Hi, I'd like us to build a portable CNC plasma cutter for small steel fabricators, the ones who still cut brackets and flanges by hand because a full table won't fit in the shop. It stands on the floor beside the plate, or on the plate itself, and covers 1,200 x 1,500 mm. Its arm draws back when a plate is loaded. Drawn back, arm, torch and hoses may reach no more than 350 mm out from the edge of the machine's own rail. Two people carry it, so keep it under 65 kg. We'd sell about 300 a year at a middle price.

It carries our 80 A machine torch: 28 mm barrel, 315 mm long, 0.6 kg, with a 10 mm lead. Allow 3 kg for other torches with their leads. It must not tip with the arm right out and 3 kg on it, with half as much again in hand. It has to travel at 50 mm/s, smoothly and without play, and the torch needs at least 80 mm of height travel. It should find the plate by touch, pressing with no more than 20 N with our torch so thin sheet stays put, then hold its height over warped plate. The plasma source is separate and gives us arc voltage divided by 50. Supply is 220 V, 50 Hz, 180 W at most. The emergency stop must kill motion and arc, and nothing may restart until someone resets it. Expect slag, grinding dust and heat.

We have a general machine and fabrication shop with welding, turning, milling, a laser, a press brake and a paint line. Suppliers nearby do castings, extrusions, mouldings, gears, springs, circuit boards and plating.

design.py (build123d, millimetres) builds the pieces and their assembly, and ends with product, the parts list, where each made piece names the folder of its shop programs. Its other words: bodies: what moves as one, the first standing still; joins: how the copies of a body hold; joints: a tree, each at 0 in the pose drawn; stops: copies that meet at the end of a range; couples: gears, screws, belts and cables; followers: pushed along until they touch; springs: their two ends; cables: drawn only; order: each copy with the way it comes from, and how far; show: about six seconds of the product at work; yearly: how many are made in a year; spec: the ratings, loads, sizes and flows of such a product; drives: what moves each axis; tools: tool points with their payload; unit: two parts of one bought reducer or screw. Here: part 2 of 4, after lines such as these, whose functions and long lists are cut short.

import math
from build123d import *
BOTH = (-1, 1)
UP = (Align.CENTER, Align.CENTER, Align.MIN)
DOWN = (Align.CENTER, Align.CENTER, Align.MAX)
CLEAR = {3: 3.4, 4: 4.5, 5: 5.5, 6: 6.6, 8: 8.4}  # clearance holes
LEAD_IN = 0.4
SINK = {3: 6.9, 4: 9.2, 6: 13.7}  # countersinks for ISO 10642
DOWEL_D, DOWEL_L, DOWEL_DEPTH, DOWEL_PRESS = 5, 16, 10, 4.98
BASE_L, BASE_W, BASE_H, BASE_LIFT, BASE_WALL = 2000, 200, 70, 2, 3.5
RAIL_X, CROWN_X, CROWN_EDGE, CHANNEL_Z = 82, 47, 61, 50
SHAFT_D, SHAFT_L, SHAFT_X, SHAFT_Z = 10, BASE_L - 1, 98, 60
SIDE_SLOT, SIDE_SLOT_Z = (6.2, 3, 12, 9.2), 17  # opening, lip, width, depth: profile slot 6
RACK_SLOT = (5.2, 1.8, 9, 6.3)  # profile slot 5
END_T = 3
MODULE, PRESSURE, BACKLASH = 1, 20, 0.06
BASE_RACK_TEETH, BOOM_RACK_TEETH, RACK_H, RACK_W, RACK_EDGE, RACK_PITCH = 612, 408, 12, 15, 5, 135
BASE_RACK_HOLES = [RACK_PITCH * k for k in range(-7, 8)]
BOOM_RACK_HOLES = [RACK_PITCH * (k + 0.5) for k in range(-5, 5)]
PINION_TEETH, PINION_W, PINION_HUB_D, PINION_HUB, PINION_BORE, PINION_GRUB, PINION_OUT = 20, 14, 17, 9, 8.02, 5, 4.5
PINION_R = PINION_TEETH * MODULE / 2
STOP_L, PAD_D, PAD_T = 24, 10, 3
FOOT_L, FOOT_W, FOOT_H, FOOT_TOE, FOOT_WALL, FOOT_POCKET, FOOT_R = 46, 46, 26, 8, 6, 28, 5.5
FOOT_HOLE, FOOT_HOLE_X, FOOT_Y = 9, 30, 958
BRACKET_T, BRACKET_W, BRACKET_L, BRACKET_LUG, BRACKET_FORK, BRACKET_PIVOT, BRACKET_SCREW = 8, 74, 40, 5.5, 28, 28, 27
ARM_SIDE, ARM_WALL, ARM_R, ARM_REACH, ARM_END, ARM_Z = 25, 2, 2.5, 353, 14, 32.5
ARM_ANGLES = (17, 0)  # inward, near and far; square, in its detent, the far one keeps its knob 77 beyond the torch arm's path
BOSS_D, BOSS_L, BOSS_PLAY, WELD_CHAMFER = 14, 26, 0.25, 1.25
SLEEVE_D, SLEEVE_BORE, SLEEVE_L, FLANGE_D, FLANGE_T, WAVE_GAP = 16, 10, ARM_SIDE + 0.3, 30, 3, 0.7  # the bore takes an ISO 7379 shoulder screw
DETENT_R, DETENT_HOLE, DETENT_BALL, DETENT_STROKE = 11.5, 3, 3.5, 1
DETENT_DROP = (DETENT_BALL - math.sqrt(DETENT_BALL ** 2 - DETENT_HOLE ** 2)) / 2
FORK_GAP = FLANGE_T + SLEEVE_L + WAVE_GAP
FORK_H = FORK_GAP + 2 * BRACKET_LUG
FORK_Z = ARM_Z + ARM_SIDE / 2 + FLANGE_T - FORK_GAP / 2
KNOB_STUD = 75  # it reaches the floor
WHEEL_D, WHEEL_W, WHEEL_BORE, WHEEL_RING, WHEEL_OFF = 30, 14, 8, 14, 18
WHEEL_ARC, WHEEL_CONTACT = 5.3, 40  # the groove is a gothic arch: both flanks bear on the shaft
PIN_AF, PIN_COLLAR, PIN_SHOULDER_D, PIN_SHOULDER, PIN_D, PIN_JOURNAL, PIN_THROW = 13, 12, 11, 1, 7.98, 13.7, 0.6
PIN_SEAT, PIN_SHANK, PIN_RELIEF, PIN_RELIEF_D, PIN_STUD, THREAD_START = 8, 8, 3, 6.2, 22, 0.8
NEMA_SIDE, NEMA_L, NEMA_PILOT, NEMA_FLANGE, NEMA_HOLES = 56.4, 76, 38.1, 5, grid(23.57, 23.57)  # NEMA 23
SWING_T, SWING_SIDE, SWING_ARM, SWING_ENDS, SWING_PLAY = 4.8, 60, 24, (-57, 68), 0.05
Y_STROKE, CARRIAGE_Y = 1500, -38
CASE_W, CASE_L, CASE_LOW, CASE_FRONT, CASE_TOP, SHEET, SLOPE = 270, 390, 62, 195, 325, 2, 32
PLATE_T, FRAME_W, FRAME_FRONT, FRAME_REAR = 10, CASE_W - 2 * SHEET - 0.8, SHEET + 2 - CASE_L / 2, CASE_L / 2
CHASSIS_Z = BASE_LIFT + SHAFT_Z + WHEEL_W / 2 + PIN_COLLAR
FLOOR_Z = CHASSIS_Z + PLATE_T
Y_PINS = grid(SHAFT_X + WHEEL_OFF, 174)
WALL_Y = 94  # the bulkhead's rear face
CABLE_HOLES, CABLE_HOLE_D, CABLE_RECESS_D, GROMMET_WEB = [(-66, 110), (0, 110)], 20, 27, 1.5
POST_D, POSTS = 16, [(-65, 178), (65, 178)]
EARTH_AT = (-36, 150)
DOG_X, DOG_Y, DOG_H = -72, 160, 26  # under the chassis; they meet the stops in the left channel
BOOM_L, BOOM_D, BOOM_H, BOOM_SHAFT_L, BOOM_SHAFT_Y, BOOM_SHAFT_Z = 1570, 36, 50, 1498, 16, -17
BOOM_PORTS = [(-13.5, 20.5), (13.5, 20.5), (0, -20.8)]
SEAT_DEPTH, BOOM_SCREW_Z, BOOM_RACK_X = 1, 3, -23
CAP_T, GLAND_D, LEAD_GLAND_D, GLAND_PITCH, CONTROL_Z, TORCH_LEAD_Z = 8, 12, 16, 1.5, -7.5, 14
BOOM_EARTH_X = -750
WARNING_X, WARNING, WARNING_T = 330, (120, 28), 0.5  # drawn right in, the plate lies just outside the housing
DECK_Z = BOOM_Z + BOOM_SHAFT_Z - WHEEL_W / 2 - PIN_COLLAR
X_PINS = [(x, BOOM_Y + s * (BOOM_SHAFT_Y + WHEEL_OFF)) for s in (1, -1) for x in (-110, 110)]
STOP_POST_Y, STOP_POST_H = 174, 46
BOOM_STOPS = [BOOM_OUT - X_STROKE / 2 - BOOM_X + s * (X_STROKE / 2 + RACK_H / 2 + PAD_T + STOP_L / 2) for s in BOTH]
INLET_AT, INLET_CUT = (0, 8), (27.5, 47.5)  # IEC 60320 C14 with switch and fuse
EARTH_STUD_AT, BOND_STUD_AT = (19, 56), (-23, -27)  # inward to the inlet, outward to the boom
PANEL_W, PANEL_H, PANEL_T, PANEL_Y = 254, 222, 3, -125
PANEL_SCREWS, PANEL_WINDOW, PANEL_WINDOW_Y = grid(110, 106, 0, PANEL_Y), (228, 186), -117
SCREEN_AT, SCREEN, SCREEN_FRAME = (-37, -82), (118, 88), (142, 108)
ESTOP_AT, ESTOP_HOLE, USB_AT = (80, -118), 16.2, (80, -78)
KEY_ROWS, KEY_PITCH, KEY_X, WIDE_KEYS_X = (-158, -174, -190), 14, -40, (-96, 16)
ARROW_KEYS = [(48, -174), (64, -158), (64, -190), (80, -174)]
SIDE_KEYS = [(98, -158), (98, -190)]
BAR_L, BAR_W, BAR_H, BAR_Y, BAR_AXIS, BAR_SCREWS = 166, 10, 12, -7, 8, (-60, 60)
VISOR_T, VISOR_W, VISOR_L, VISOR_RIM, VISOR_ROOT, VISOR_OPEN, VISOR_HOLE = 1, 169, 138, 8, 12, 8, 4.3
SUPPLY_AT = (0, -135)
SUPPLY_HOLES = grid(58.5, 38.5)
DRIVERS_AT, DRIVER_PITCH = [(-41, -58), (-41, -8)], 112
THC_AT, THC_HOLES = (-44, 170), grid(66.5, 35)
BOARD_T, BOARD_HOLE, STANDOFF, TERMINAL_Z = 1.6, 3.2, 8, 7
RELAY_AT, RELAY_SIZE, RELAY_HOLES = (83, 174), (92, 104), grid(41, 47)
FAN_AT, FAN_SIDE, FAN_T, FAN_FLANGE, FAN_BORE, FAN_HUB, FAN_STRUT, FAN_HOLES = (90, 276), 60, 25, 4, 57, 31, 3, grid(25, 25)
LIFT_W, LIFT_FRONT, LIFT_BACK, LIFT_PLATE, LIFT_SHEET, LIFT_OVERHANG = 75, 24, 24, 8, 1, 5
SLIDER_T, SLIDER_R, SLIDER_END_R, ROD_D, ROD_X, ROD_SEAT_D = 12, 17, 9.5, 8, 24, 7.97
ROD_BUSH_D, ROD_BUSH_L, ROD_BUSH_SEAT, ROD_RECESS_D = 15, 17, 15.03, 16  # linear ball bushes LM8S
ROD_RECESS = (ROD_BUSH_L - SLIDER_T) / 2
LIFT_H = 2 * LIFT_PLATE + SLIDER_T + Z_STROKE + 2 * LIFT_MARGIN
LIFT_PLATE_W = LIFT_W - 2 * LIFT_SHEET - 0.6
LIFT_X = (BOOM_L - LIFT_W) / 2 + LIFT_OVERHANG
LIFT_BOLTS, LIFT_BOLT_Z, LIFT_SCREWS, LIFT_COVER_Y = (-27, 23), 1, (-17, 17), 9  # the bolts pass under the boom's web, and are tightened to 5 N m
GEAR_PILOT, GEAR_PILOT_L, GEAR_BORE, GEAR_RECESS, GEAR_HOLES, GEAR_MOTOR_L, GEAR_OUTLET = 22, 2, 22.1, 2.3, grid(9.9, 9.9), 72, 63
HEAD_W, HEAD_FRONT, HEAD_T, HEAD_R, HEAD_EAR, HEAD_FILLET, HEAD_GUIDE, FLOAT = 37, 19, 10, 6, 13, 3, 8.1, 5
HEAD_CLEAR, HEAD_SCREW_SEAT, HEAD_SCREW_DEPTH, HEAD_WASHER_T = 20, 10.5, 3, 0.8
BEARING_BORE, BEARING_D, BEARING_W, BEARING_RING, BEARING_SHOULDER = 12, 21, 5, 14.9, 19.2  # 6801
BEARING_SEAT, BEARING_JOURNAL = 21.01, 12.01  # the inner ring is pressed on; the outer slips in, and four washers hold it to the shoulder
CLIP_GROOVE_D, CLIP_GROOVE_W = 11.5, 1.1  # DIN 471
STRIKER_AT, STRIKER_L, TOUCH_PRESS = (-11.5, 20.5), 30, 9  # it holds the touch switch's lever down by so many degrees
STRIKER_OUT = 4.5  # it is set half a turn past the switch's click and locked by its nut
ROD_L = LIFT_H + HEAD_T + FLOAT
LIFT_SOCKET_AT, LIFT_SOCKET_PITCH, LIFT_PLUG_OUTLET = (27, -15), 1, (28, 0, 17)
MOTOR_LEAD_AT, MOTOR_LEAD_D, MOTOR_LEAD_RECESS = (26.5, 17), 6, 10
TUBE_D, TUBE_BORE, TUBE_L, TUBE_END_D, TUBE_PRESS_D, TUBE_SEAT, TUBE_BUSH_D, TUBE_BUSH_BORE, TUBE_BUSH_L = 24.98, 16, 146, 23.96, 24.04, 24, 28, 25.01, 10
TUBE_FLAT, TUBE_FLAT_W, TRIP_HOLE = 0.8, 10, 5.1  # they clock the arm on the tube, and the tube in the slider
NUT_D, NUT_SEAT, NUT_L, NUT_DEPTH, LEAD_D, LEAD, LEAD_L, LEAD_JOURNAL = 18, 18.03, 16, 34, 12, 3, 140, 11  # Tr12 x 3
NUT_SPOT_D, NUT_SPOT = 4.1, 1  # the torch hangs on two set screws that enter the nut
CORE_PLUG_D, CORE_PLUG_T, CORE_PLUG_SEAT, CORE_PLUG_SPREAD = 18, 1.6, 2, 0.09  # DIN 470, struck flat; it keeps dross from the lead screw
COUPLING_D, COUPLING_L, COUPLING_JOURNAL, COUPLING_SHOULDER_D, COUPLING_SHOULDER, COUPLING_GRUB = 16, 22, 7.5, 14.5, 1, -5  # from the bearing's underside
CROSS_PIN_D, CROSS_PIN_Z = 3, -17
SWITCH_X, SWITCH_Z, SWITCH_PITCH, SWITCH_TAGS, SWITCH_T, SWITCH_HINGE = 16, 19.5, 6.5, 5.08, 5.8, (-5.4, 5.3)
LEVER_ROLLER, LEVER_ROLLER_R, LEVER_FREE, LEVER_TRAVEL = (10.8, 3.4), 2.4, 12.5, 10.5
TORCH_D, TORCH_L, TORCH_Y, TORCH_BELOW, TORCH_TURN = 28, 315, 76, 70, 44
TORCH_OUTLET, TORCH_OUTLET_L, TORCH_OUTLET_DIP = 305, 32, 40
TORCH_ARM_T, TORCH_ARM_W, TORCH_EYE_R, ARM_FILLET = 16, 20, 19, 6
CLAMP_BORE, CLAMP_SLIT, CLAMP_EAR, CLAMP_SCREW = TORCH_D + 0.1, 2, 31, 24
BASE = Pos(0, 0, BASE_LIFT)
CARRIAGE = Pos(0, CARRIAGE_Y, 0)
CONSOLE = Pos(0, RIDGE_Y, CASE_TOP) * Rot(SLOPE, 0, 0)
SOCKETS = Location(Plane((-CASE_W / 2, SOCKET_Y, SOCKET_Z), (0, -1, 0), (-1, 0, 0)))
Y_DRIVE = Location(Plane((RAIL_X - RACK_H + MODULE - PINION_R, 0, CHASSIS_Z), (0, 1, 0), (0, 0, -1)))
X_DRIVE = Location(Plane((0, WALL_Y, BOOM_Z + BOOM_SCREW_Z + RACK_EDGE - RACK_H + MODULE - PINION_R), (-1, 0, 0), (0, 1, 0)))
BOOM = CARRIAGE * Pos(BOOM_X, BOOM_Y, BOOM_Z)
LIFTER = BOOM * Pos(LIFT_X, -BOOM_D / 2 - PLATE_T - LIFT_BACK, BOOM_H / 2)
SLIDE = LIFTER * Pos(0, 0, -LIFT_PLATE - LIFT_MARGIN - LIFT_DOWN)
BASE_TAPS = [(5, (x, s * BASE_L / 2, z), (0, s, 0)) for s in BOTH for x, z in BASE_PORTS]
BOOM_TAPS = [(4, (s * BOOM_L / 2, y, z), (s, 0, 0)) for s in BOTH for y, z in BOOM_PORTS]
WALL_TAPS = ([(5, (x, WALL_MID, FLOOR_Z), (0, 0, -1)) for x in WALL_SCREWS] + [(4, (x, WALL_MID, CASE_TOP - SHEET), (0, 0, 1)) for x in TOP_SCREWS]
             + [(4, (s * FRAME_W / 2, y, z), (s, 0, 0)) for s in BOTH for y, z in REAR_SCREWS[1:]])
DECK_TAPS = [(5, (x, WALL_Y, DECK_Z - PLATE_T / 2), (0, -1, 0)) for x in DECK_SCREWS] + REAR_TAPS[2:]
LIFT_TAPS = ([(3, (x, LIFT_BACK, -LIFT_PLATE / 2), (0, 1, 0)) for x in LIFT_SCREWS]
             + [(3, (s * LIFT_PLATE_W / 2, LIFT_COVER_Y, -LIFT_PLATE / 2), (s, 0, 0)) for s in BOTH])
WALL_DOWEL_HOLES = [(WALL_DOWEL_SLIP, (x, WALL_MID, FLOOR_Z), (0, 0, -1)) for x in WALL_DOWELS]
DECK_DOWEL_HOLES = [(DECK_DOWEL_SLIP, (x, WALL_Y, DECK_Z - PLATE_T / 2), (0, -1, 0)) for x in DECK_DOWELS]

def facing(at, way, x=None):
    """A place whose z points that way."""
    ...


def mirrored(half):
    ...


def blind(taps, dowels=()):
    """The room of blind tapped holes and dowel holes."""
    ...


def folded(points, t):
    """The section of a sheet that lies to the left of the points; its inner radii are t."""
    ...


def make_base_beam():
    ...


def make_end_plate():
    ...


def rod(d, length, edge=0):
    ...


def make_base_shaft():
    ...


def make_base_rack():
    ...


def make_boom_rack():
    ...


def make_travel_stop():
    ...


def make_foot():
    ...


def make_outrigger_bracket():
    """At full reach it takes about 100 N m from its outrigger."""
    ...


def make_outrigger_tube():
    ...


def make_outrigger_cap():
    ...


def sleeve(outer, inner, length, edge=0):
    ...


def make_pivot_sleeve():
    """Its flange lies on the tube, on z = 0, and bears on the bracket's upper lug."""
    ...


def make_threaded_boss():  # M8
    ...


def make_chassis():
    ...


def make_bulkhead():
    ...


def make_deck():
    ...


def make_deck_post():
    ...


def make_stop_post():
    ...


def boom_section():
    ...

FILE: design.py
def boom_beam(section):
    with BuildPart() as boom:
        extrude(Plane.YZ.offset(-BOOM_L / 2) * section, BOOM_L, dir=(1, 0, 0))
        with Locations(*[facing((BOOM_RACK_X + x, 0, BOOM_SCREW_Z), (0, -1, 0)) for x in BOOM_RACK_HOLES], *[facing((x, 0, BOOM_SCREW_Z), (0, 1, 0)) for x in BOOM_STOPS + [BOOM_EARTH_X]]):
            Cylinder(2, BOOM_D, align=UP, mode=Mode.SUBTRACT)
        with Locations(*[facing((LIFT_X + x, 0, LIFT_BOLT_Z), (0, 1, 0)) for x in LIFT_BOLTS]):
            Cylinder(CLEAR[6] / 2, BOOM_D, mode=Mode.SUBTRACT)
        add(blind(BOOM_TAPS), mode=Mode.SUBTRACT)
    return boom.part


def make_boom():
    return boom_beam(boom_section())


def make_boom_shaft():
    return rod(SHAFT_D, BOOM_SHAFT_L, LEAD_IN)


def make_boom_cap():
    with BuildPart() as cap:
        with BuildSketch():
            RectangleRounded(BOOM_D, BOOM_H, 1.5)
        extrude(amount=CAP_T)
        with Locations(*BOOM_PORTS):
            Hole(CLEAR[4] / 2)
        for d, z in ((GLAND_D, CONTROL_Z), (LEAD_GLAND_D, TORCH_LEAD_Z)):
            with Locations((0, z)):
                Hole(d / 2)  # M12 x 1.5 and M16 x 1.5 for cable glands
    return cap.part


# ---------------------------------------------------------------- lifter

LIFT_PLATE_SCREWS = [(x, z) for z in (-LIFT_PLATE / 2, LIFT_PLATE / 2 - LIFT_H) for x in LIFT_SCREWS]
LIFT_BOLT_HOLES = [(x, LIFT_BOLT_Z - BOOM_H / 2) for x in LIFT_BOLTS]
TOUCH_ROLLER = Vector(*SWITCH_HINGE) + Vector(*LEVER_ROLLER).rotate(Axis.Z, LEVER_FREE - TOUCH_PRESS)
TOUCH_X, TOUCH_Z = STRIKER_AT[0] - TOUCH_ROLLER.X, HEAD_T + STRIKER_OUT - STRIKER_L - LEVER_ROLLER_R - TOUCH_ROLLER.Y
SWITCH_SCREWS = [(SWITCH_X, z + s * SWITCH_PITCH / 2) for z in (-SWITCH_Z, SWITCH_Z - LIFT_H) for s in BOTH] + [(TOUCH_X + s * SWITCH_PITCH / 2, TOUCH_Z) for s in BOTH]
SWITCH_TAPS = [(1.6, (x, LIFT_BACK, z), (0, -1, 0)) for x, z in SWITCH_SCREWS]


def make_lifter_back():
    with BuildPart() as back:
        with Locations((0, LIFT_BACK, 0)):
            Box(LIFT_W, PLATE_T, LIFT_H, align=(Align.CENTER, Align.MIN, Align.MAX))
        with Locations(*[facing((x, LIFT_BACK + PLATE_T, z), (0, 1, 0)) for x, z in LIFT_PLATE_SCREWS]):
            CounterSinkHole(CLEAR[3] / 2, SINK[3] / 2, counter_sink_angle=90)
        with Locations(*[facing((x, LIFT_BACK, z), (0, -1, 0)) for x, z in LIFT_BOLT_HOLES]):
            Hole(3)
        add(blind(SWITCH_TAPS), mode=Mode.SUBTRACT)
    return back.part


def lifter_plate(inner_z):
    """An end plate below z = 0; the rods are pressed through it, and the ball bushes dip into its face at inner_z."""
    with BuildPart() as plate:
        with BuildSketch() as outline:
            with Locations((0, LIFT_BACK)):
                Rectangle(LIFT_PLATE_W, LIFT_BACK + LIFT_FRONT - 0.2, align=(Align.CENTER, Align.MAX))
            fillet(outline.vertices().group_by(Axis.Y)[0], 1.5)
        extrude(amount=-LIFT_PLATE)
        with Locations(*[(s * ROD_X, 0, inner_z) for s in BOTH]):
            Hole(ROD_SEAT_D / 2)
            Cylinder(ROD_RECESS_D / 2, 2 * ROD_RECESS, mode=Mode.SUBTRACT)
        add(blind(LIFT_TAPS), mode=Mode.SUBTRACT)
    return plate.part


def make_lifter_top():
    with BuildPart() as top:
        add(lifter_plate(-LIFT_PLATE))
        Hole(HEAD_CLEAR / 2)
        with Locations(*GEAR_HOLES):
            Hole(HEAD_SCREW_SEAT / 2, HEAD_SCREW_DEPTH)  # room for the motor's screws
        with Locations(STRIKER_AT):
            Hole(CLEAR[3] / 2)
        with Locations(LIFT_SOCKET_AT):
            Hole(GLAND_D / 2)  # M12 x 1
        with Locations(facing((*MOTOR_LEAD_AT, -LIFT_PLATE), (0, 0, -1))):
            CounterBoreHole(MOTOR_LEAD_D / 2, MOTOR_LEAD_RECESS / 2, LIFT_PLATE - GROMMET_WEB)
    return top.part


def bearing_housing_outline():
    with BuildSketch() as outline:
        with Locations((0, LIFT_BACK)):
            RectangleRounded(HEAD_W, HEAD_FRONT + LIFT_BACK, HEAD_R, align=(Align.CENTER, Align.MAX))
        SlotCenterToCenter(2 * ROD_X, HEAD_EAR)
        fillet([v for v in outline.vertices() if abs(v.X) < ROD_X - 1 and abs(v.Y) < HEAD_EAR / 2 + 1], HEAD_FILLET)
    return outline.sketch


def make_bearing_housing():
    """It carries the motor and the screw's bearing, and slides on the ends of the guide rods."""
    with BuildPart() as housing:
        extrude(bearing_housing_outline(), HEAD_T, dir=(0, 0, 1))
        with Locations((0, 0, HEAD_T)):
            CounterBoreHole(BEARING_SHOULDER / 2, GEAR_BORE / 2, GEAR_RECESS)
            with Locations(*GEAR_HOLES):
                Hole(CLEAR[3] / 2)
            with Locations(STRIKER_AT):
                Hole(1.5)
        with Locations(facing((0, 0, 0), (0, 0, -1), (1, 0, 0))):
            CounterSinkHole(BEARING_SEAT / 2, BEARING_SEAT / 2 + LEAD_IN, BEARING_W, 90)
            with GridLocations(2 * ROD_X, 0, 2, 1):
                CounterSinkHole(HEAD_GUIDE / 2, HEAD_GUIDE / 2 + LEAD_IN, counter_sink_angle=90)
    return housing.part


def make_lifter_bottom():
    with BuildPart() as bottom:
        add(lifter_plate(0))
        CounterSinkHole(TUBE_BUSH_D / 2, TUBE_BUSH_D / 2 + LEAD_IN, counter_sink_angle=90)
    return bottom.part


def make_lifter_cover():
    half, front = LIFT_W / 2, -LIFT_FRONT - LIFT_SHEET
    with BuildPart() as cover:
        extrude(folded([(-half, LIFT_BACK - 0.3), (-half, front), (half, front), (half, LIFT_BACK - 0.3)], LIFT_SHEET), LIFT_H, dir=(0, 0, -1))
        with Locations(*[facing((0, LIFT_COVER_Y, z), (1, 0, 0)) for z in (-LIFT_PLATE / 2, LIFT_PLATE / 2 - LIFT_H)]):
            Hole(CLEAR[3] / 2)
    return cover.part


def make_guide_rod():
    with BuildPart() as guide:
        add(rod(ROD_D, ROD_L, LEAD_IN))
        add(blind([(5, (0, 0, ROD_L), (0, 0, 1))]), mode=Mode.SUBTRACT)
    return guide.part


def slider_outline():
    lean = math.asin((SLIDER_R - SLIDER_END_R) / ROD_X)
    x, y = math.sin(lean), math.cos(lean)
    with BuildSketch() as outline:
        with BuildLine():
            for s in BOTH:
                ThreePointArc((-SLIDER_R * x, s * SLIDER_R * y), (0, s * SLIDER_R), (SLIDER_R * x, s * SLIDER_R * y))
                end = s * (ROD_X + SLIDER_END_R * x)
                ThreePointArc((end, -SLIDER_END_R * y), (s * (ROD_X + SLIDER_END_R), 0), (end, SLIDER_END_R * y))
                for t in BOTH:
                    Line((s * SLIDER_R * x, t * SLIDER_R * y), (end, t * SLIDER_END_R * y))
        make_face()
    return outline.sketch


def make_slider():
    with BuildPart() as slider:
        extrude(slider_outline(), SLIDER_T, dir=(0, 0, -1))
        for d, places in ((TUBE_SEAT, [0]), (ROD_BUSH_SEAT, [-ROD_X, ROD_X])):
            with Locations(*[facing((x, 0, -SLIDER_T), (0, 0, -1)) for x in places]):
                CounterSinkHole(d / 2, d / 2 + LEAD_IN, counter_sink_angle=90)
        with Locations(facing((0, 0, -SLIDER_T / 2), (0, 1, 0))):
            Cylinder(2.5, SLIDER_R, align=UP, mode=Mode.SUBTRACT)  # its screw pegs the tube, and the head trips the limit switches
    return slider.part


def make_push_tube():
    with BuildPart() as tube:
        Cylinder(TUBE_END_D / 2, TUBE_L, align=DOWN)
        Cylinder(TUBE_PRESS_D / 2, SLIDER_T, align=DOWN)
        rims = tube.edges().filter_by(GeomType.CIRCLE).group_by(Axis.Z)
        chamfer(rims[0] + rims[-1], LEAD_IN)
        with Locations((0, 0, -SLIDER_T)):
            Cylinder(TUBE_D / 2, TUBE_L - SLIDER_T - TORCH_ARM_T, align=DOWN)
        Hole(TUBE_BORE / 2)
        CounterSinkHole(NUT_SEAT / 2, NUT_SEAT / 2 + LEAD_IN, NUT_DEPTH, 90)
        with Locations(facing((0, 0, -TUBE_L), (0, 0, -1))):
            CounterSinkHole(CORE_PLUG_D / 2, CORE_PLUG_D / 2 + LEAD_IN, CORE_PLUG_SEAT, 90)
        with Locations(facing((0, 0, NUT_L / 2 - NUT_DEPTH), (0, 1, 0))):
            Hole(2)
        with Locations(facing((0, 0, -SLIDER_T / 2), (0, 1, 0))):
            Cylinder(TRIP_HOLE / 2, TUBE_D, align=UP, mode=Mode.SUBTRACT)
        with Locations((0, TUBE_END_D / 2 - TUBE_FLAT, TORCH_ARM_T / 2 - TUBE_L)):
            Box(TUBE_D, TUBE_D, TUBE_FLAT_W, align=(Align.CENTER, Align.MIN, Align.CENTER), mode=Mode.SUBTRACT)
    return tube.part


def make_coupling():
    """The bearing sits on z = 0, between shoulder and circlip, and takes the screw's thrust; the motor only turns it."""
    with BuildPart() as coupling:
        add(turned((COUPLING_D, -COUPLING_L, -COUPLING_SHOULDER), (COUPLING_SHOULDER_D, -COUPLING_SHOULDER, 0), (BEARING_JOURNAL, 0, BEARING_W),
                   (CLIP_GROOVE_D, BEARING_W, BEARING_W + CLIP_GROOVE_W), (BEARING_JOURNAL, BEARING_W + CLIP_GROOVE_W, COUPLING_JOURNAL), bore=PINION_BORE))
        rims = coupling.edges().filter_by(GeomType.CIRCLE).group_by(Axis.Z)
        chamfer(rims[0] + rims[-1], LEAD_IN)
        with Locations(facing((0, 0, COUPLING_GRUB), (0, -1, 0))):
            Cylinder(2, COUPLING_D, align=UP, mode=Mode.SUBTRACT)
        with Locations(facing((0, 0, CROSS_PIN_Z), (0, -1, 0))):
            Hole(CROSS_PIN_D / 2)
    return coupling.part


def torch_arm_outline():
    with BuildSketch() as outline:
        with Locations((0, 0), (0, -TORCH_Y)):
            Circle(TORCH_EYE_R)
        Rectangle(TORCH_ARM_W, TORCH_Y + CLAMP_EAR, align=(Align.CENTER, Align.MAX))
        fillet([v for v in outline.vertices() if abs(abs(v.X) - TORCH_ARM_W / 2) < 0.01 and v.Y > -TORCH_Y - TORCH_EYE_R], ARM_FILLET)
        fillet(outline.vertices().group_by(Axis.Y)[0], 1.5)
    return outline.sketch


def make_torch_arm():
    with BuildPart() as arm:
        extrude(torch_arm_outline(), TORCH_ARM_T)
        for d, y in ((TUBE_SEAT, 0), (CLAMP_BORE, -TORCH_Y)):
            with Locations((0, y, TORCH_ARM_T)):
                CounterSinkHole(d / 2, d / 2 + LEAD_IN, counter_sink_angle=90)
        with Locations((0, -TORCH_Y)):
            Box(CLAMP_SLIT, CLAMP_EAR, TORCH_ARM_T, align=(Align.CENTER, Align.MAX, Align.MIN), mode=Mode.SUBTRACT)
        with Locations(facing((0, -TORCH_Y - CLAMP_SCREW, TORCH_ARM_T / 2), (1, 0, 0))):
            Cylinder(CLEAR[5] / 2, TORCH_ARM_W, align=UP, mode=Mode.SUBTRACT)
            Hole(2.5)
        with Locations(*[facing((0, 0, TORCH_ARM_T / 2), way) for way in ((0, 1, 0), (1, 0, 0))]):
            Cylinder(3, TORCH_EYE_R, align=UP, mode=Mode.SUBTRACT)
    return arm.part


# ---------------------------------------------------------------- bought: fasteners

def screw(standard, d, length):
    """ISO 4762 cap, ISO 7380 button, ISO 10642 countersunk or ISO 4026 set screw."""
    cap, key = {1.6: (3, 1.5), 3: (5.5, 2.5), 4: (7, 3), 5: (8.5, 4), 6: (10, 5), 8: (13, 6)}[d]
    top = {"ISO4762": d, "ISO7380": 0.55 * d}.get(standard, 0)
    with BuildPart() as part:
        Cylinder(d / 2, length, align=DOWN)
        chamfer(part.edges().sort_by(Axis.Z)[0], 0.12 * d)
        if standard == "ISO4762":
            Cylinder(cap / 2, d, align=UP)
        elif standard == "ISO7380":
            Cylinder(0.95 * d, top, align=UP)
            fillet(part.edges().sort_by(Axis.Z)[-1], 0.5 * d)
        elif standard == "ISO10642":
            Cone(d / 2, 1.12 * d, 0.62 * d, align=DOWN)
        with BuildSketch(Plane.XY.offset(top)):
            RegularPolygon({"ISO4762": key, "ISO4026": d / 2}.get(standard, key - 0.5) / 2, 6, major_radius=False)
        extrude(amount=-0.4 * d, mode=Mode.SUBTRACT)
    return part.part


def hexagon(flats, height, bore=0):
    with BuildPart() as part:
        with BuildSketch():
            RegularPolygon(flats / 2, 6, major_radius=False)
            if bore:
                Circle(bore / 2, mode=Mode.SUBTRACT)
        extrude(amount=height)
    return part.part


def turned(*steps, bore=0):
    """A stack of cylinders, each (diameter, from z, to z)."""
    with BuildPart() as part:
        for d, low, high in steps:
            with Locations((0, 0, low)):
                Cylinder(d / 2, high - low, align=UP)
        if bore:
            Hole(bore / 2)
    return part.part


def make_lock_nut():
    with BuildPart() as nut:
        add(hexagon(13, 6.8))
        Cylinder(6, 9.2, align=UP)
        Hole(4)
    return nut.part


def make_slot_nut(d, length, end, wide, thick, edge, neck, rib):
    with BuildPart() as nut:
        with BuildSketch(Plane.YZ.offset(-end)):
            Polygon(*mirrored([(wide / 2 - thick + edge, -thick), (wide / 2, -edge), (wide / 2, 0), (neck / 2, 0), (neck / 2, rib)]), align=None)
        extrude(amount=length)
        Hole(d / 2)
    return nut.part


def make_pad(d, height):
    with BuildPart() as pad:
        Cone(d / 2 - 0.8, d / 2, height, align=DOWN)
    return pad.part


def make_warning_plate():
    with BuildPart() as plate:
        with BuildSketch():
            RectangleRounded(*WARNING, 2)
        extrude(amount=WARNING_T)
    return plate.part


def make_standoff():
    with BuildPart() as standoff:
        add(hexagon(5, STANDOFF))
        Cylinder(1.5, 6, align=DOWN)
        with Locations((0, 0, STANDOFF)):
            Hole(1.5, 6)
    return standoff.part


def make_visor_screw():
    with BuildPart() as part:
        add(turned((3, -5, 0), (4, 0, 2), (7, 2, 4.5)))
        with Locations((0, 0, 2.7)):
            add(hexagon(2, 2), mode=Mode.SUBTRACT)
    return part.part


def make_pivot_bolt():
    """ISO 7379; the shoulder ends on z = 0."""
    with BuildPart() as bolt:
        add(turned((8, -13, -2.8), (6.25, -2.8, 0), (SLEEVE_BORE - 0.03, 0, FORK_H), (16, FORK_H, FORK_H + 7)))
        chamfer(bolt.edges().sort_by(Axis.Z)[0], THREAD_START)
        with Locations((0, 0, FORK_H + 3.5)):
            add(hexagon(5, 4), mode=Mode.SUBTRACT)
    return bolt.part


def make_ball_plunger():
    """Its nose lies on z = 0."""
    with BuildPart() as body:
        Cylinder(3, 14, align=DOWN)
        chamfer(body.edges().filter_by(GeomType.CIRCLE), 0.48)
        Cylinder(1.68, 0.21, align=DOWN, mode=Mode.SUBTRACT)  # rolled in, it keeps the ball
        with Locations((0, 0, -0.21)):
            Cylinder(DETENT_BALL / 2 + 0.05, 8.4, align=DOWN, mode=Mode.SUBTRACT)
        with Locations((0, 0, -14)):
            Box(12, 1, 1.2, align=UP, mode=Mode.SUBTRACT)
    return body.part


def make_plunger_ball():
    with BuildPart() as ball:
        with Locations((0, 0, DETENT_STROKE)):
            Sphere(DETENT_BALL / 2, align=DOWN)
    return ball.part


def make_circlip():
    inner = CLIP_GROOVE_D / 2
    with BuildPart() as clip:
        with BuildSketch():
            with Locations((0, 0.4)):
                Circle(inner + 1.4)
            Rectangle(10, 2 * inner, align=(Align.CENTER, Align.MAX))
            Circle(inner + 3.3, mode=Mode.INTERSECT)
            Circle(inner, mode=Mode.SUBTRACT)
            Rectangle(3.3, 2 * inner, align=(Align.CENTER, Align.MAX), mode=Mode.SUBTRACT)
            with Locations((-3.35, -6.5), (3.35, -6.5)):
                Circle(0.85, mode=Mode.SUBTRACT)
        extrude(amount=1)
    return clip.part


def make_cross_pin():
    with BuildPart() as pin:
        Cylinder(CROSS_PIN_D / 2, COUPLING_D, align=DOWN)
        chamfer(pin.edges().filter_by(GeomType.CIRCLE), 0.6, 0.3)
        Hole(CROSS_PIN_D / 2 - 0.6)
        Box(0.36, CROSS_PIN_D, COUPLING_D, align=(Align.CENTER, Align.MAX, Align.MAX), mode=Mode.SUBTRACT)
    return pin.part


def make_star_knob():
    """DIN 6336, 40 across."""
    with BuildPart() as knob:
        with BuildSketch(Plane.XY.offset(14)) as star:
            Circle(20)
            with PolarLocations(22.4, 7):
                Circle(6, mode=Mode.SUBTRACT)
            fillet(star.vertices(), 2.4)
        extrude(amount=11)
        fillet(knob.edges().group_by(Axis.Z)[-1], 2)
        Cylinder(8, 14, align=UP)
        with Locations((0, 0, 14)):
            Cone(8, 15, 6, align=DOWN)
        Cylinder(4, 15, align=UP, mode=Mode.SUBTRACT)
    return knob.part


def make_knob_stud():
    with BuildPart() as stud:
        add(turned((8, -KNOB_STUD, 15)))
        chamfer(stud.edges().sort_by(Axis.Z)[0], 1)
    return stud.part


# ---------------------------------------------------------------- bought: drives and guides

def make_track_roller():
    shift = Vector(WHEEL_ARC - SHAFT_D / 2, 0).rotate(Axis.Z, WHEEL_CONTACT)
    with BuildPart() as roller:
        add(sleeve(WHEEL_D, WHEEL_RING + 0.1, WHEEL_W, 0.5))
        with BuildSketch(Plane.XZ):
            for s, mode in zip(BOTH, (Mode.ADD, Mode.INTERSECT)):
                with Locations((WHEEL_OFF + shift.X, WHEEL_W / 2 + s * shift.Y)):
                    Circle(WHEEL_ARC + 0.01, mode=mode)
        revolve(axis=Axis.Z, mode=Mode.SUBTRACT)
    return roller.part


def make_bearing_outer_ring():
    with BuildPart() as ring:
        add(sleeve(BEARING_D, BEARING_RING + 0.4, BEARING_W))
        with Locations((0, 0, 0), (0, 0, BEARING_W)):
            Cylinder(BEARING_SHOULDER / 2 - 0.3, 0.4, mode=Mode.SUBTRACT)  # the seals lie below the faces
    return ring.part


def make_stepper():
    with BuildPart() as motor:
        Box(NEMA_SIDE, NEMA_SIDE, NEMA_L, align=DOWN)
        chamfer(motor.edges().filter_by(Axis.Z), 4)
        with BuildSketch(Plane.XY.offset(-NEMA_FLANGE)):
            with PolarLocations(math.hypot(*NEMA_HOLES[0]) + 10, 4, 45):
                SlotCenterToCenter(20, 9.6)
        extrude(amount=-NEMA_L, mode=Mode.SUBTRACT)
        Cylinder(NEMA_PILOT / 2, 1.6, align=UP)
        with Locations((0, -NEMA_SIDE / 2, 8 - NEMA_L)):
            Box(12, 8, 7)  # lead outlet
        with Locations(*NEMA_HOLES):
            Hole(2.55, NEMA_FLANGE)
        Hole(4.05, NEMA_L - 6)
    return motor.part


def flatted_shaft(inside, length, flat):
    """An 8 mm motor shaft with a flat 15 long toward +y."""
    with BuildPart() as shaft:
        add(turned((8, -inside, length)))
        chamfer(shaft.edges().sort_by(Axis.Z)[-1], 0.5)
        with Locations((0, flat, length)):
            Box(8, 4, 15, align=(Align.CENTER, Align.MIN, Align.MAX), mode=Mode.SUBTRACT)
    return shaft.part


def make_lift_motor():
    with BuildPart() as motor:
        add(turned((GEAR_PILOT, 0, GEAR_PILOT_L), (36, -21, 0), (35, -22, -21), (35.8, -GEAR_MOTOR_L, -22)))
        fillet(motor.edges().sort_by(Axis.Z)[0], 1.5)
        with Locations((0, 0, -GEAR_MOTOR_L)):
            Cylinder(5.5, 4)
        with Locations((18, 0, -GEAR_OUTLET)):
            Box(6, 8, 8)  # lead outlet
        with Locations(*GEAR_HOLES):
            Hole(1.5, 7)
        Hole(4.05, 14)
    return motor.part


def make_lead_screw():
    """Its shoulder meets the coupling's end."""
    with BuildPart() as spindle:
        add(turned((8, 0, LEAD_JOURNAL), (LEAD_D, LEAD_JOURNAL - LEAD_L, 0)))
        chamfer(spindle.edges().sort_by(Axis.Z)[-1], LEAD_IN)
        with Locations(facing((0, 0, COUPLING_L + CROSS_PIN_Z), (0, -1, 0))):
            Hole(CROSS_PIN_D / 2)
    return spindle.part


def make_lead_nut():
    with BuildPart() as nut:
        add(sleeve(NUT_D, LEAD_D + 0.1, NUT_L))
        with Locations(*[facing((0, s * NUT_D / 2, NUT_L / 2), (0, s, 0)) for s in BOTH]):
            Hole(NUT_SPOT_D / 2, NUT_SPOT)
    return nut.part


def make_limit_switch():
    with BuildPart() as case:
        with Locations((0, 1.75, 0)):
            Box(12.8, 6.5, SWITCH_T, align=UP)
        with Locations((0, -3.25, SWITCH_T / 2)), GridLocations(SWITCH_TAGS, 0, 3, 1):
            Box(0.5, 3.5, 1.2)
        with GridLocations(SWITCH_PITCH, 0, 2, 1):
            Hole(1)
        with Locations((*SWITCH_HINGE, SWITCH_T / 2)):
            Cylinder(0.65, 3.4, mode=Mode.SUBTRACT)
    return case.part


def make_limit_lever():
    """Along x from its hinge."""
    reach = LEVER_ROLLER[0]
    with BuildPart() as lever:
        Cylinder(0.6, 3.2)
        Box(reach, 0.3, 3.2, align=(Align.MIN, Align.CENTER, Align.CENTER))
        with Locations((reach, 2, 1.4), (reach, 2, -1.4)):
            Box(2, 4.3, 0.4)
        with Locations(LEVER_ROLLER):
            Cylinder(LEVER_ROLLER_R, 2.6)
    return lever.part


# ---------------------------------------------------------------- bought: electrics and torch

CONTROLLER_PLUGS, CONTROLLER_DEPTH = [(x, -84) for x in (-92, -62, -32, 8)], 32
DRIVER_PLUGS, DRIVER_H = [(-32, 0), (4, 0), (34, 0)], 75
THC_PLUGS, THC_H = [(-40, 30), (40, 30), (10, -30), (40, -30)], 42
PLUG_SIZE, LUG_T, LOCK_WASHER_T = (22, 9, 10), 0.8, 0.9
SUPPLY_TERMINALS = [(71, -40.75 + 9.5 * k, 19.5) for k in range(7)]  # L, N, earth, two minus, two plus
LEAD_THREAD, LEAD_NIPPLE, PILOT_X, PILOT_TAIL = 14, 24, 5.8, 14
TORCH_ELBOW = Pos(0, 0, TORCH_OUTLET) * Rot(0, 90 + TORCH_OUTLET_DIP, 0)


def make_plugs(places):
    """A unit's keyed, pluggable terminal blocks."""
    with BuildPart() as plugs:
        with Locations(*places):
            Box(*PLUG_SIZE, align=UP)
            with Locations((0, PLUG_SIZE[1] / 2, 0)), GridLocations(5, 0, 4, 1):
                Box(2, 2, PLUG_SIZE[2], align=UP, mode=Mode.SUBTRACT)
    return plugs.part


def make_controller():
    with BuildPart() as unit:
        with BuildSketch():
            with Locations((0, PANEL_Y)):
                RectangleRounded(PANEL_W, PANEL_H, 4)
        extrude(amount=PANEL_T)
        with Locations(SCREEN_AT):
            Box(SCREEN_FRAME[0] + 4, SCREEN_FRAME[1] + 2, CONTROLLER_DEPTH, align=DOWN)
        with Locations((0, KEY_ROWS[1] + 4)):
            Box(PANEL_WINDOW[0] - 8, 68, 14, align=DOWN)
        with Locations((*SCREEN_AT, PANEL_T)):
            Box(*SCREEN_FRAME, 2, mode=Mode.SUBTRACT)
            Box(*SCREEN, 8, mode=Mode.SUBTRACT)
        with Locations(USB_AT):
            Box(20, 12, 14, align=DOWN)
            Box(13, 6, 20, mode=Mode.SUBTRACT)  # USB type A
        with Locations(ESTOP_AT):
            Hole(ESTOP_HOLE / 2)
        with Locations(*PANEL_SCREWS):
            Hole(CLEAR[3] / 2)
    return unit.part


def make_screen():
    with BuildPart() as screen:
        Box(*SCREEN, 2.5, align=UP)
    return screen.part


def make_keys():
    with BuildPart() as keys:
        with BuildSketch():
            with Locations(*[(KEY_X, y) for y in KEY_ROWS]), GridLocations(KEY_PITCH, 0, 6, 1):
                RectangleRounded(10, 10, 2)
            with Locations(*ARROW_KEYS):
                RectangleRounded(12, 12, 2)
            with Locations(*[(x, y) for x in WIDE_KEYS_X for y in KEY_ROWS], *SIDE_KEYS):
                RectangleRounded(20, 11, 2)
        extrude(amount=1)
    return keys.part


def make_stop_button():
    with BuildPart() as body:
        add(turned((20, 0, 5), (16, -9.5, 0), (15.5, -28, -9.5)))
        with Locations((0, 0, -28)), GridLocations(8, 0, 2, 1):
            Box(0.5, 2.8, 6, align=DOWN)
        with Locations((0, 0, 5)):
            Hole(6.6, 10)
    return body.part


def make_stop_head():
    with BuildPart() as head:
        add(turned((13, -1, 9), (30, 9, 17)))
        fillet(head.edges().sort_by(Axis.Z)[-1], 6)
    return head.part


def make_power_supply():
    with BuildPart() as supply:
        Box(159, 97, 1.5, align=UP)
        with Locations((-8.5, 0)):
            Box(142, 97, 30, align=UP)
        with Locations((-8.5, 0, 30)), GridLocations(10, 42, 12, 2):
            Box(4, 34, 2, mode=Mode.SUBTRACT)
        with Locations(SUPPLY_TERMINALS[3][:2]):
            Box(17, 68, 17, align=UP)
        with Locations(*SUPPLY_TERMINALS):
            Cylinder(3.3, 2.5, align=DOWN)
        with Locations(*SUPPLY_HOLES):
            Hole(1.5, 4)
    return supply.part


def make_stepper_driver():
    with BuildPart() as driver:
        Box(118, 34, 4, align=UP)
        Box(102, 34, DRIVER_H, align=UP)
        with Locations((0, 17, 4)), GridLocations(9, 0, 10, 1):
            Box(6, 14, DRIVER_H, align=UP, mode=Mode.SUBTRACT)  # cooling fins
        with GridLocations(DRIVER_PITCH, 0, 2, 1):
            Hole(CLEAR[3] / 2)
    return driver.part


def make_height_controller():
    with BuildPart() as unit:
        Box(145, 90, 2, align=UP)
        Box(121, 90, THC_H, align=UP)
        with Locations(*THC_HOLES):
            Hole(CLEAR[4] / 2)
    return unit.part


def make_fan():
    """It blows toward -z."""
    with BuildPart() as frame:
        with BuildSketch(Plane.XY, Plane.XY.offset(FAN_T - FAN_FLANGE)):
            RectangleRounded(FAN_SIDE, FAN_SIDE, 4.2)
        extrude(amount=FAN_FLANGE)
        Cylinder(FAN_SIDE / 2 - 0.2, FAN_T, align=UP)
        Hole(FAN_BORE / 2)
        Cylinder(FAN_HUB / 2, FAN_STRUT, align=UP)
        with PolarLocations(0, 3, -90):
            Box(FAN_BORE / 2 + 0.5, 3.8, FAN_STRUT, align=(Align.MIN, Align.CENTER, Align.MIN))
        with Locations(*FAN_HOLES):
            Hole(2.15)
    return frame.part


def make_fan_rotor():
    with BuildPart() as rotor:
        with Locations((0, 0, (FAN_T + FAN_STRUT) / 2)):
            Cylinder(FAN_HUB / 2, FAN_T - FAN_STRUT - 0.8)
            with PolarLocations(FAN_HUB / 2 - 5, 7):
                Box(15, 22, 0.8, rotation=(55, 0, 0), align=(Align.MIN, Align.CENTER, Align.CENTER))  # flat blades
    return rotor.part


def make_mains_inlet():
    with BuildPart() as inlet:
        Box(31, 51.5, 3, align=UP)
        fillet(inlet.edges().filter_by(Axis.Z), 2)
        Box(INLET_CUT[0] - 0.4, INLET_CUT[1] - 0.4, 24, align=DOWN)
        with BuildSketch(Plane.XZ):
            Polygon(*mirrored([(13, -9), (INLET_CUT[0] / 2 + 0.5, -SHEET)]), align=None)  # snaps
        extrude(amount=5, both=True)
        with BuildSketch(Plane.XY.offset(3)):
            Polygon(*mirrored([(12.2, -21.7), (12.2, -10), (7.5, -5.3)]), align=None)
            with Locations((-7, -15.5), (7, -15.5), (0, -11.5)):
                Rectangle(2, 4, mode=Mode.SUBTRACT)
        extrude(amount=-17, mode=Mode.SUBTRACT)
        with Locations((0, 0.5, 3)):
            Box(24, 8, 1.6)  # fuse drawer
        with Locations(Location((0, 15, 3), (0, 9, 0))):
            Box(19, 12, 5)  # rocker
        with Locations((0, 0, -24)), GridLocations(0, 12, 1, 3):
            Box(4.8, 0.8, 8, align=DOWN)
    return inlet.part


def make_round_socket(pins):
    """GX16; its flange lies behind the panel, on z = 0."""
    with BuildPart() as socket:
        add(turned((16, -7.5, 11.5), (19, -2.5, 0)))
        with Locations((0, 0, 0.8)):
            Cylinder(6.6, 11, align=UP, mode=Mode.SUBTRACT)
            with Locations((0, 6.5)):
                Box(2, 1.2, 11, align=UP, mode=Mode.SUBTRACT)  # keyway
        with Locations((0, 0, -12)), PolarLocations(3.8, pins, 180 / pins - 90):
            Cylinder(0.75, 20, align=UP)
    return socket.part


def make_boom_plug():
    with BuildPart() as plug:
        add(turned((19, 3.5, 14), (17, 14, 28), (11, 28, 39)))
        with Locations((0, 0, 28)):
            Cone(8.5, 5.5, 3, align=UP)
        Cylinder(8, 10.5, align=UP, mode=Mode.SUBTRACT)
        Cylinder(6.45, 11, align=UP)
        with Locations((0, 6.4)):
            Box(1.8, 1, 10.5, align=UP)  # key
        with Locations((0, 0, 35.5)):
            Box(17, 5, 5)  # cable clamp
        with PolarLocations(3.8, 5, 180 / 5 - 90):
            Hole(0.8, 9)
        with Locations((0, 0, 39)):
            Hole(3.5, 20)
    return plug.part


def make_toggle_switch():
    with BuildPart() as switch:
        add(turned((6, -SHEET, 5), (3, 5, 14.5)))
        with Locations((0, 0, -SHEET)):
            Box(13, 8, 11, align=DOWN)
            with GridLocations(4.7, 0, 3, 1):
                Box(2, 0.8, 16, align=DOWN)
    return switch.part


def make_pilot_lamp():
    with BuildPart() as lamp:
        add(turned((8, -18, 0), (10, 0, 4)))
        fillet(lamp.edges().sort_by(Axis.Z)[-1], 3)
    return lamp.part


def make_earth_lug():
    with BuildPart() as lug:
        Cylinder(4, LUG_T, align=UP)
        Box(10, 4, LUG_T, align=(Align.MAX, Align.CENTER, Align.MIN))
        with Locations(facing((-8, 0, 2.5), (-1, 0, 0))):
            Cylinder(2.4, 10, align=UP)
        Hole(2.15)
    return lug.part


def fitting(flats, collar, *steps, bore=0):
    """A gland or socket that screws into a wall; its hexagon bears on z = 0."""
    with BuildPart() as part:
        add(hexagon(flats, collar))
        add(turned(*steps))
        if bore:
            Hole(bore / 2)
    return part.part


def make_torch_lead_coupling():
    """Beyond its lock nut, the source's lead goes on with an M16 x 1.5 union nut. Current and air pass through the middle; the pilot has a contact of its own."""
    with BuildPart() as socket:
        add(turned((LEAD_GLAND_D, -CAP_T, LEAD_THREAD), (8, -LEAD_NIPPLE, -CAP_T), bore=4))
        with Locations((PILOT_X, 0, -CAP_T)):
            Cylinder(1, PILOT_TAIL - CAP_T, align=DOWN)
        with Locations((PILOT_X, 0, LEAD_THREAD)):
            Hole(1, 8)
    return socket.part


def make_grommet(hole, bore, flange_d, flange):
    with BuildPart() as grommet:
        with Locations((0, 0, 0), (0, 0, -GROMMET_WEB - flange)):
            Cylinder(flange_d / 2, flange, align=UP)
        fillet(grommet.edges().filter_by(GeomType.CIRCLE), 0.4 * flange)
        Cylinder(hole / 2, GROMMET_WEB, align=DOWN)
        Hole(bore / 2)
        fillet(grommet.edges().filter_by(GeomType.CIRCLE).filter_by(lambda e: abs(e.radius - bore / 2) < 0.01), 0.2 * flange)
    return grommet.part


def make_lifter_plug():
    with BuildPart() as plug:
        add(turned((15, 0, 26)))
        fillet(plug.edges().sort_by(Axis.Z)[-1], 3)
        with Locations(facing((0, 0, LIFT_PLUG_OUTLET[2]), (1, 0, 0))):
            Cylinder(5, LIFT_PLUG_OUTLET[0], align=UP)
        Hole(6, 8)
    return plug.part


def make_torch_nozzle():
    with BuildPart() as nozzle:
        with BuildSketch(Plane.XZ):
            Polygon((0, 0), (3, 0), (5.5, 6), (8, 7), (12, 18), (12, 28), (0, 28), align=None)
        revolve(axis=Axis.Z)
        Hole(0.7, 5)
    return nozzle.part

def make_torch_cap():
    with BuildPart() as cap:
        add(turned((TORCH_D + 2, TORCH_L - 32, TORCH_L)))
        fillet(cap.edges().sort_by(Axis.Z)[-1], 5)
        with Locations(TORCH_ELBOW):
            Cylinder(7, TORCH_OUTLET_L, align=UP)  # the lead's bend relief
    return cap.part


# ---------------------------------------------------------------- assembly

# Set screws, ball plungers, plate pivots, and the screws of rollers, motors, racks, rods and stops go in with threadlocker; the joins leave it out
SCREWS = {
    "End screw": ("ISO7380", 5, 12), "Rack screw": ("ISO7380", 4, 20), "Stop screw": ("ISO4762", 4, 20), "Foot screw": ("ISO4762", 6, 14),
    "Bracket screw": ("ISO4762", 6, 16), "Fan screw": ("ISO7380", 4, 10), "Roller screw": ("ISO7380", 4, 8), "Motor screw": ("ISO4762", 4, 10),
    "Pinion set screw": ("ISO4026", 4, 5), "Seat screw": ("ISO4762", 4, 16), "Frame screw": ("ISO4762", 5, 20), "Post screw": ("ISO4762", 6, 20),
    "Tray screw": ("ISO7380", 4, 10), "Supply screw": ("ISO7380", 3, 4), "Driver screw": ("ISO4762", 3, 12), "Height controller screw": ("ISO7380", 4, 10),
    "Board screw": ("ISO7380", 3, 6), "Earth screw": ("ISO7380", 4, 8), "Housing screw": ("ISO7380", 4, 10), "Front screw": ("ISO7380", 4, 8),
    "Shield screw": ("ISO7380", 4, 20), "Panel screw": ("ISO7380", 3, 8), "Hinge bar screw": ("ISO7380", 3, 8), "Socket plate screw": ("ISO7380", 3, 6),
    "Cap screw": ("ISO7380", 4, 16), "Lifter bolt": ("ISO4762", 6, 45), "Lifter plate screw": ("ISO10642", 3, 16), "Lift motor screw": ("ISO7380", 3, 16),
    "Lifter cover screw": ("ISO7380", 3, 6), "Switch screw": ("ISO4762", 1.6, 10), "Trip screw": ("ISO4762", 5, 8), "Coupling set screw": ("ISO4026", 4, 5),
    "Nut set screw": ("ISO4026", 4, 4), "Arm set screw": ("ISO4026", 6, 6), "Clamp screw": ("ISO4762", 5, 20), "Dog screw": ("ISO10642", 6, 20),
    "Rod screw": ("ISO7380", 5, 8), "Striker screw": ("ISO7380", 3, STRIKER_L),  # the striker is threaded to its head
}
X, Y, Z = Vector(1, 0, 0), Vector(0, 1, 0), Vector(0, 0, 1)
FEET = [Pos(-BASE_W / 2, y, 0) * Rot(0, 0, 180) for y in (-FOOT_Y, 0, FOOT_Y)] + [Pos(BASE_W / 2, 0, 0)]
BRACKETS = [Pos(BASE_W / 2, s * FOOT_Y, 0) for s in BOTH]
OUTRIGGERS = [at * Pos(BRACKET_PIVOT, 0, ARM_Z) * Rot(0, 0, -s * angle) for s, at, angle in zip(BOTH, BRACKETS, ARM_ANGLES)]
FORKS = [at * Pos(BRACKET_PIVOT, 0, FORK_Z) for at in BRACKETS]
PLUNGERS = [at * facing((-DETENT_R, 0, FORK_GAP / 2), -Z, X) for at in FORKS]
BALL_DROPS = [0 if angle else DETENT_DROP for angle in ARM_ANGLES]
KNOBS = [at * Pos(ARM_REACH, 0, KNOB_STUD - ARM_Z) for at in OUTRIGGERS]
SIDE_FIXINGS = [at * facing((0, y, BASE_LIFT + SIDE_SLOT_Z), X, Y) for places, ys in ((FEET, [0]), (BRACKETS, [-BRACKET_SCREW, BRACKET_SCREW])) for at in places for y in ys]
RACKS = [BASE * facing((RAIL_X, 0, CHANNEL_Z), Z, Y), BOOM * facing((BOOM_RACK_X, SEAT_DEPTH - BOOM_D / 2, BOOM_SCREW_Z + RACK_EDGE), -Y, -X)]
RACK_FIXINGS = [at * Pos(x, 0) for at, holes in zip(RACKS, (BASE_RACK_HOLES, BOOM_RACK_HOLES)) for x in holes]
STOPS = ([BASE * facing((-RAIL_X, s * ((Y_STROKE + RACK_H + STOP_L) / 2 + DOG_Y + PAD_T), CHANNEL_Z), Z, -Y) for s in BOTH]
         + [BOOM * facing((x, BOOM_D / 2 - SEAT_DEPTH, BOOM_SCREW_Z + RACK_EDGE), Y, X) for x in BOOM_STOPS])
PINS = [CARRIAGE * facing((x, y, CHASSIS_Z), -Z, Y) for x, y in Y_PINS] + [CARRIAGE * facing((x, y, DECK_Z), Z, X) for x, y in X_PINS]
# The two pins away from each rack take out the play; the boom's third eccentric swings it square to the base, by up to 3 mm over its stroke
THROWS = [PIN_THROW, PIN_THROW, 0, 0, PIN_THROW, PIN_THROW, PIN_THROW, 0]
ROLLERS = [at * Pos(throw, 0, PIN_COLLAR) for at, throw in zip(PINS, THROWS)]
DRIVES = [CARRIAGE * Y_DRIVE, CARRIAGE * X_DRIVE]
MOTORS = [at * Pos(0, 0, SWING_PLAY) for at in DRIVES]
ROTORS = [at * Rot(0, 0, -math.degrees((at.inverse() * mate).position.X % (math.pi * MODULE) / PINION_R)) for at, mate in zip(MOTORS, RACKS)]
PANEL = CARRIAGE * CONSOLE
HINGE_BAR = PANEL * Pos(SCREEN_AT[0], BAR_Y, 0)
VISOR = HINGE_BAR * Pos(0, 0, BAR_AXIS) * Rot(VISOR_OPEN - SLOPE, 0, 0)
ESTOP = PANEL * Pos(*ESTOP_AT, PANEL_T)
SIDE_PANEL = CARRIAGE * SOCKETS
SUPPLY = CARRIAGE * Pos(*SUPPLY_AT, FLOOR_Z + SHEET) * Rot(0, 0, 180)
DRIVERS = [CARRIAGE * Pos(x, y, FLOOR_Z + SHEET) for x, y in DRIVERS_AT]
THC = CARRIAGE * facing((THC_AT[0], WALL_Y - PLATE_T, THC_AT[1]), -Y, X)
RELAYS = CARRIAGE * facing((RELAY_AT[0], WALL_Y - PLATE_T - STANDOFF, RELAY_AT[1]), -Y, X)
FAN = CARRIAGE * facing((FAN_AT[0], WALL_Y - PLATE_T, FAN_AT[1]), -Y, X)
BOARD_FIXINGS = [RELAYS * Pos(x, y) for x, y in RELAY_HOLES]
EARTH = CARRIAGE * Pos(*EARTH_AT, FLOOR_Z)
PANEL_EARTH = SIDE_PANEL * facing((*EARTH_STUD_AT, 0), -Z, Y)
BOND = SIDE_PANEL * facing((*BOND_STUD_AT, SHEET), Z, X)
BOOM_EARTH = BOOM * facing((BOOM_EARTH_X, BOOM_D / 2 - SEAT_DEPTH, BOOM_SCREW_Z), Y, X)
LUGS = [EARTH, PANEL_EARTH, BOND, BOOM_EARTH]
CAPS = [BOOM * facing((s * BOOM_L / 2, 0, 0), X * s, Y * s) for s in BOTH]
TAIL_SOCKET = CAPS[0] * Pos(0, TORCH_LEAD_Z, CAP_T)
SWITCHES = [LIFTER * facing((SWITCH_X, LIFT_BACK, -SWITCH_Z), -Y, Z), LIFTER * facing((SWITCH_X, LIFT_BACK - SWITCH_T, SWITCH_Z - LIFT_H), Y, -Z),
            LIFTER * facing((TOUCH_X, LIFT_BACK, TOUCH_Z), -Y, X)]
LEVERS = [at * Pos(*SWITCH_HINGE, SWITCH_T / 2) * Rot(0, 0, LEVER_FREE - pressed) for at, pressed in zip(SWITCHES, (0, 0, TOUCH_PRESS))]
LIFT_PLUG = LIFTER * Pos(*LIFT_SOCKET_AT, 4) * Rot(0, 0, 35)
TORCH_ARM = SLIDE * Pos(0, 0, -TUBE_L)
OVER = Rot(180, 0, 0)
LIFT_MOTOR = LIFTER * Pos(0, 0, HEAD_T) * OVER
SUNK = {d: sink / 2 - 1.12 * d for d, sink in SINK.items()}

if __name__ == "__main__":
    S = {name: screw(*size) for name, size in SCREWS.items()}

    def each(piece, places, frame=Location()):
        return [frame * at * piece for at in places]

    def on(frames, *places):
        return [frame * at for frame in frames for at in places]

    def mouths(taps, clamped):
        return [facing(at, way) * Pos(0, 0, clamped) for _, at, way in taps]

    assembly = Compound(children=[
        BASE * make_base_beam(),  # Base beam-1
        *each(make_base_shaft(), [facing((s * SHAFT_X, -SHAFT_L / 2, SHAFT_Z), Y) for s in BOTH], BASE),  # Base shaft
        *each(make_end_plate(), [facing((0, s * BASE_L / 2, 0), Y * s, X * -s) for s in BOTH], BASE),  # End plate
        *each(S["End screw"], mouths(BASE_TAPS, END_T), BASE),  # End screw
        RACKS[0] * make_base_rack(),  # Base rack-1
        RACKS[1] * make_boom_rack(),  # Boom rack-1
        *each(S["Rack screw"], on(RACK_FIXINGS, Pos(0, RACK_EDGE, RACK_W))),  # Rack screw
        *each(make_slot_nut(4, 11.5, 4, 8, 3.7, 2.4, 4.8, 0.8), on(RACK_FIXINGS[:len(BASE_RACK_HOLES)] + STOPS[:2], Pos(0, RACK_EDGE, -RACK_SLOT[1]))),  # Channel slot nut
        *each(make_travel_stop(), STOPS),  # Travel stop
        *each(make_pad(PAD_D, PAD_T), [at * facing((s * STOP_L / 2, RACK_H / 2, RACK_W / 2), X * -s) for at, s in zip(STOPS, (-1, 1, 1, -1))]),  # Stop pad
        *each(S["Stop screw"], on(STOPS, Pos(0, RACK_EDGE, RACK_W))),  # Stop screw
        *each(make_foot(), FEET),  # Foot
        *each(make_slot_nut(6, 17, 6, 10.6, 5, 3.2, 5.9, 0.9), on(SIDE_FIXINGS, Pos(0, 0, -SIDE_SLOT[1]))),  # Side slot nut
        *each(S["Foot screw"], on(SIDE_FIXINGS[:4], Pos(0, 0, FOOT_WALL))),  # Foot screw
        *each(make_outrigger_bracket(), BRACKETS),  # Outrigger bracket
        *each(S["Bracket screw"], on(SIDE_FIXINGS[4:], Pos(0, 0, BRACKET_T))),  # Bracket screw
        *each(make_pivot_bolt(), on(FORKS, Pos(0, 0, FORK_H / 2) * OVER)),  # Pivot bolt
        *each(sleeve(16, 8.4, 1.6), on(FORKS, Pos(0, 0, FORK_H / 2))),  # Pivot washer
        *each(make_lock_nut(), on(FORKS, Pos(0, 0, FORK_H / 2 + 1.6))),  # Pivot nut
        *each(sleeve(20, 10.5, 0.5), on(FORKS, Pos(0, 0, -FORK_GAP / 2))),  # Friction washer
        *each(make_ball_plunger(), PLUNGERS),  # Ball plunger
        *each(make_plunger_ball(), [at * Pos(0, 0, drop - DETENT_STROKE) for at, drop in zip(PLUNGERS, BALL_DROPS)]),  # Plunger ball
        *each(make_outrigger_tube(), OUTRIGGERS),  # Outrigger tube
        *each(make_pivot_sleeve(), on(OUTRIGGERS, Pos(0, 0, ARM_SIDE / 2))),  # Pivot sleeve
        *each(make_threaded_boss(), on(OUTRIGGERS, Pos(ARM_REACH, 0, -BOSS_L / 2))),  # Threaded boss
        *each(make_outrigger_cap(), on(OUTRIGGERS, facing((ARM_REACH + ARM_END, 0, 0), X, Y))),  # Outrigger cap
        *each(make_star_knob(), KNOBS),  # Star knob
        *each(make_knob_stud(), KNOBS),  # Knob stud

        CARRIAGE * make_chassis(),  # Chassis-1
        CARRIAGE * make_bulkhead(),  # Bulkhead-1
        *each(make_grommet(CABLE_HOLE_D, 15, 25, 2), [facing((x, WALL_Y, z), Y) for x, z in CABLE_HOLES], CARRIAGE),  # Bulkhead grommet
        CARRIAGE * make_deck(),  # Deck-1
        *each(rod(DOWEL_D, DOWEL_L), [facing(at, way) * Pos(0, 0, -DOWEL_L / 2) for _, at, way in WALL_DOWEL_HOLES + DECK_DOWEL_HOLES], CARRIAGE),  # Dowel
        *each(S["Frame screw"], mouths(WALL_TAPS[:4] + DECK_TAPS[:4], PLATE_T), CARRIAGE),  # Frame screw
        *each(make_deck_post(), [Pos(x, y, FLOOR_Z) for x, y in POSTS], CARRIAGE),  # Deck post
        CARRIAGE * Pos(0, STOP_POST_Y, DECK_Z) * make_stop_post(),  # Stop post-1
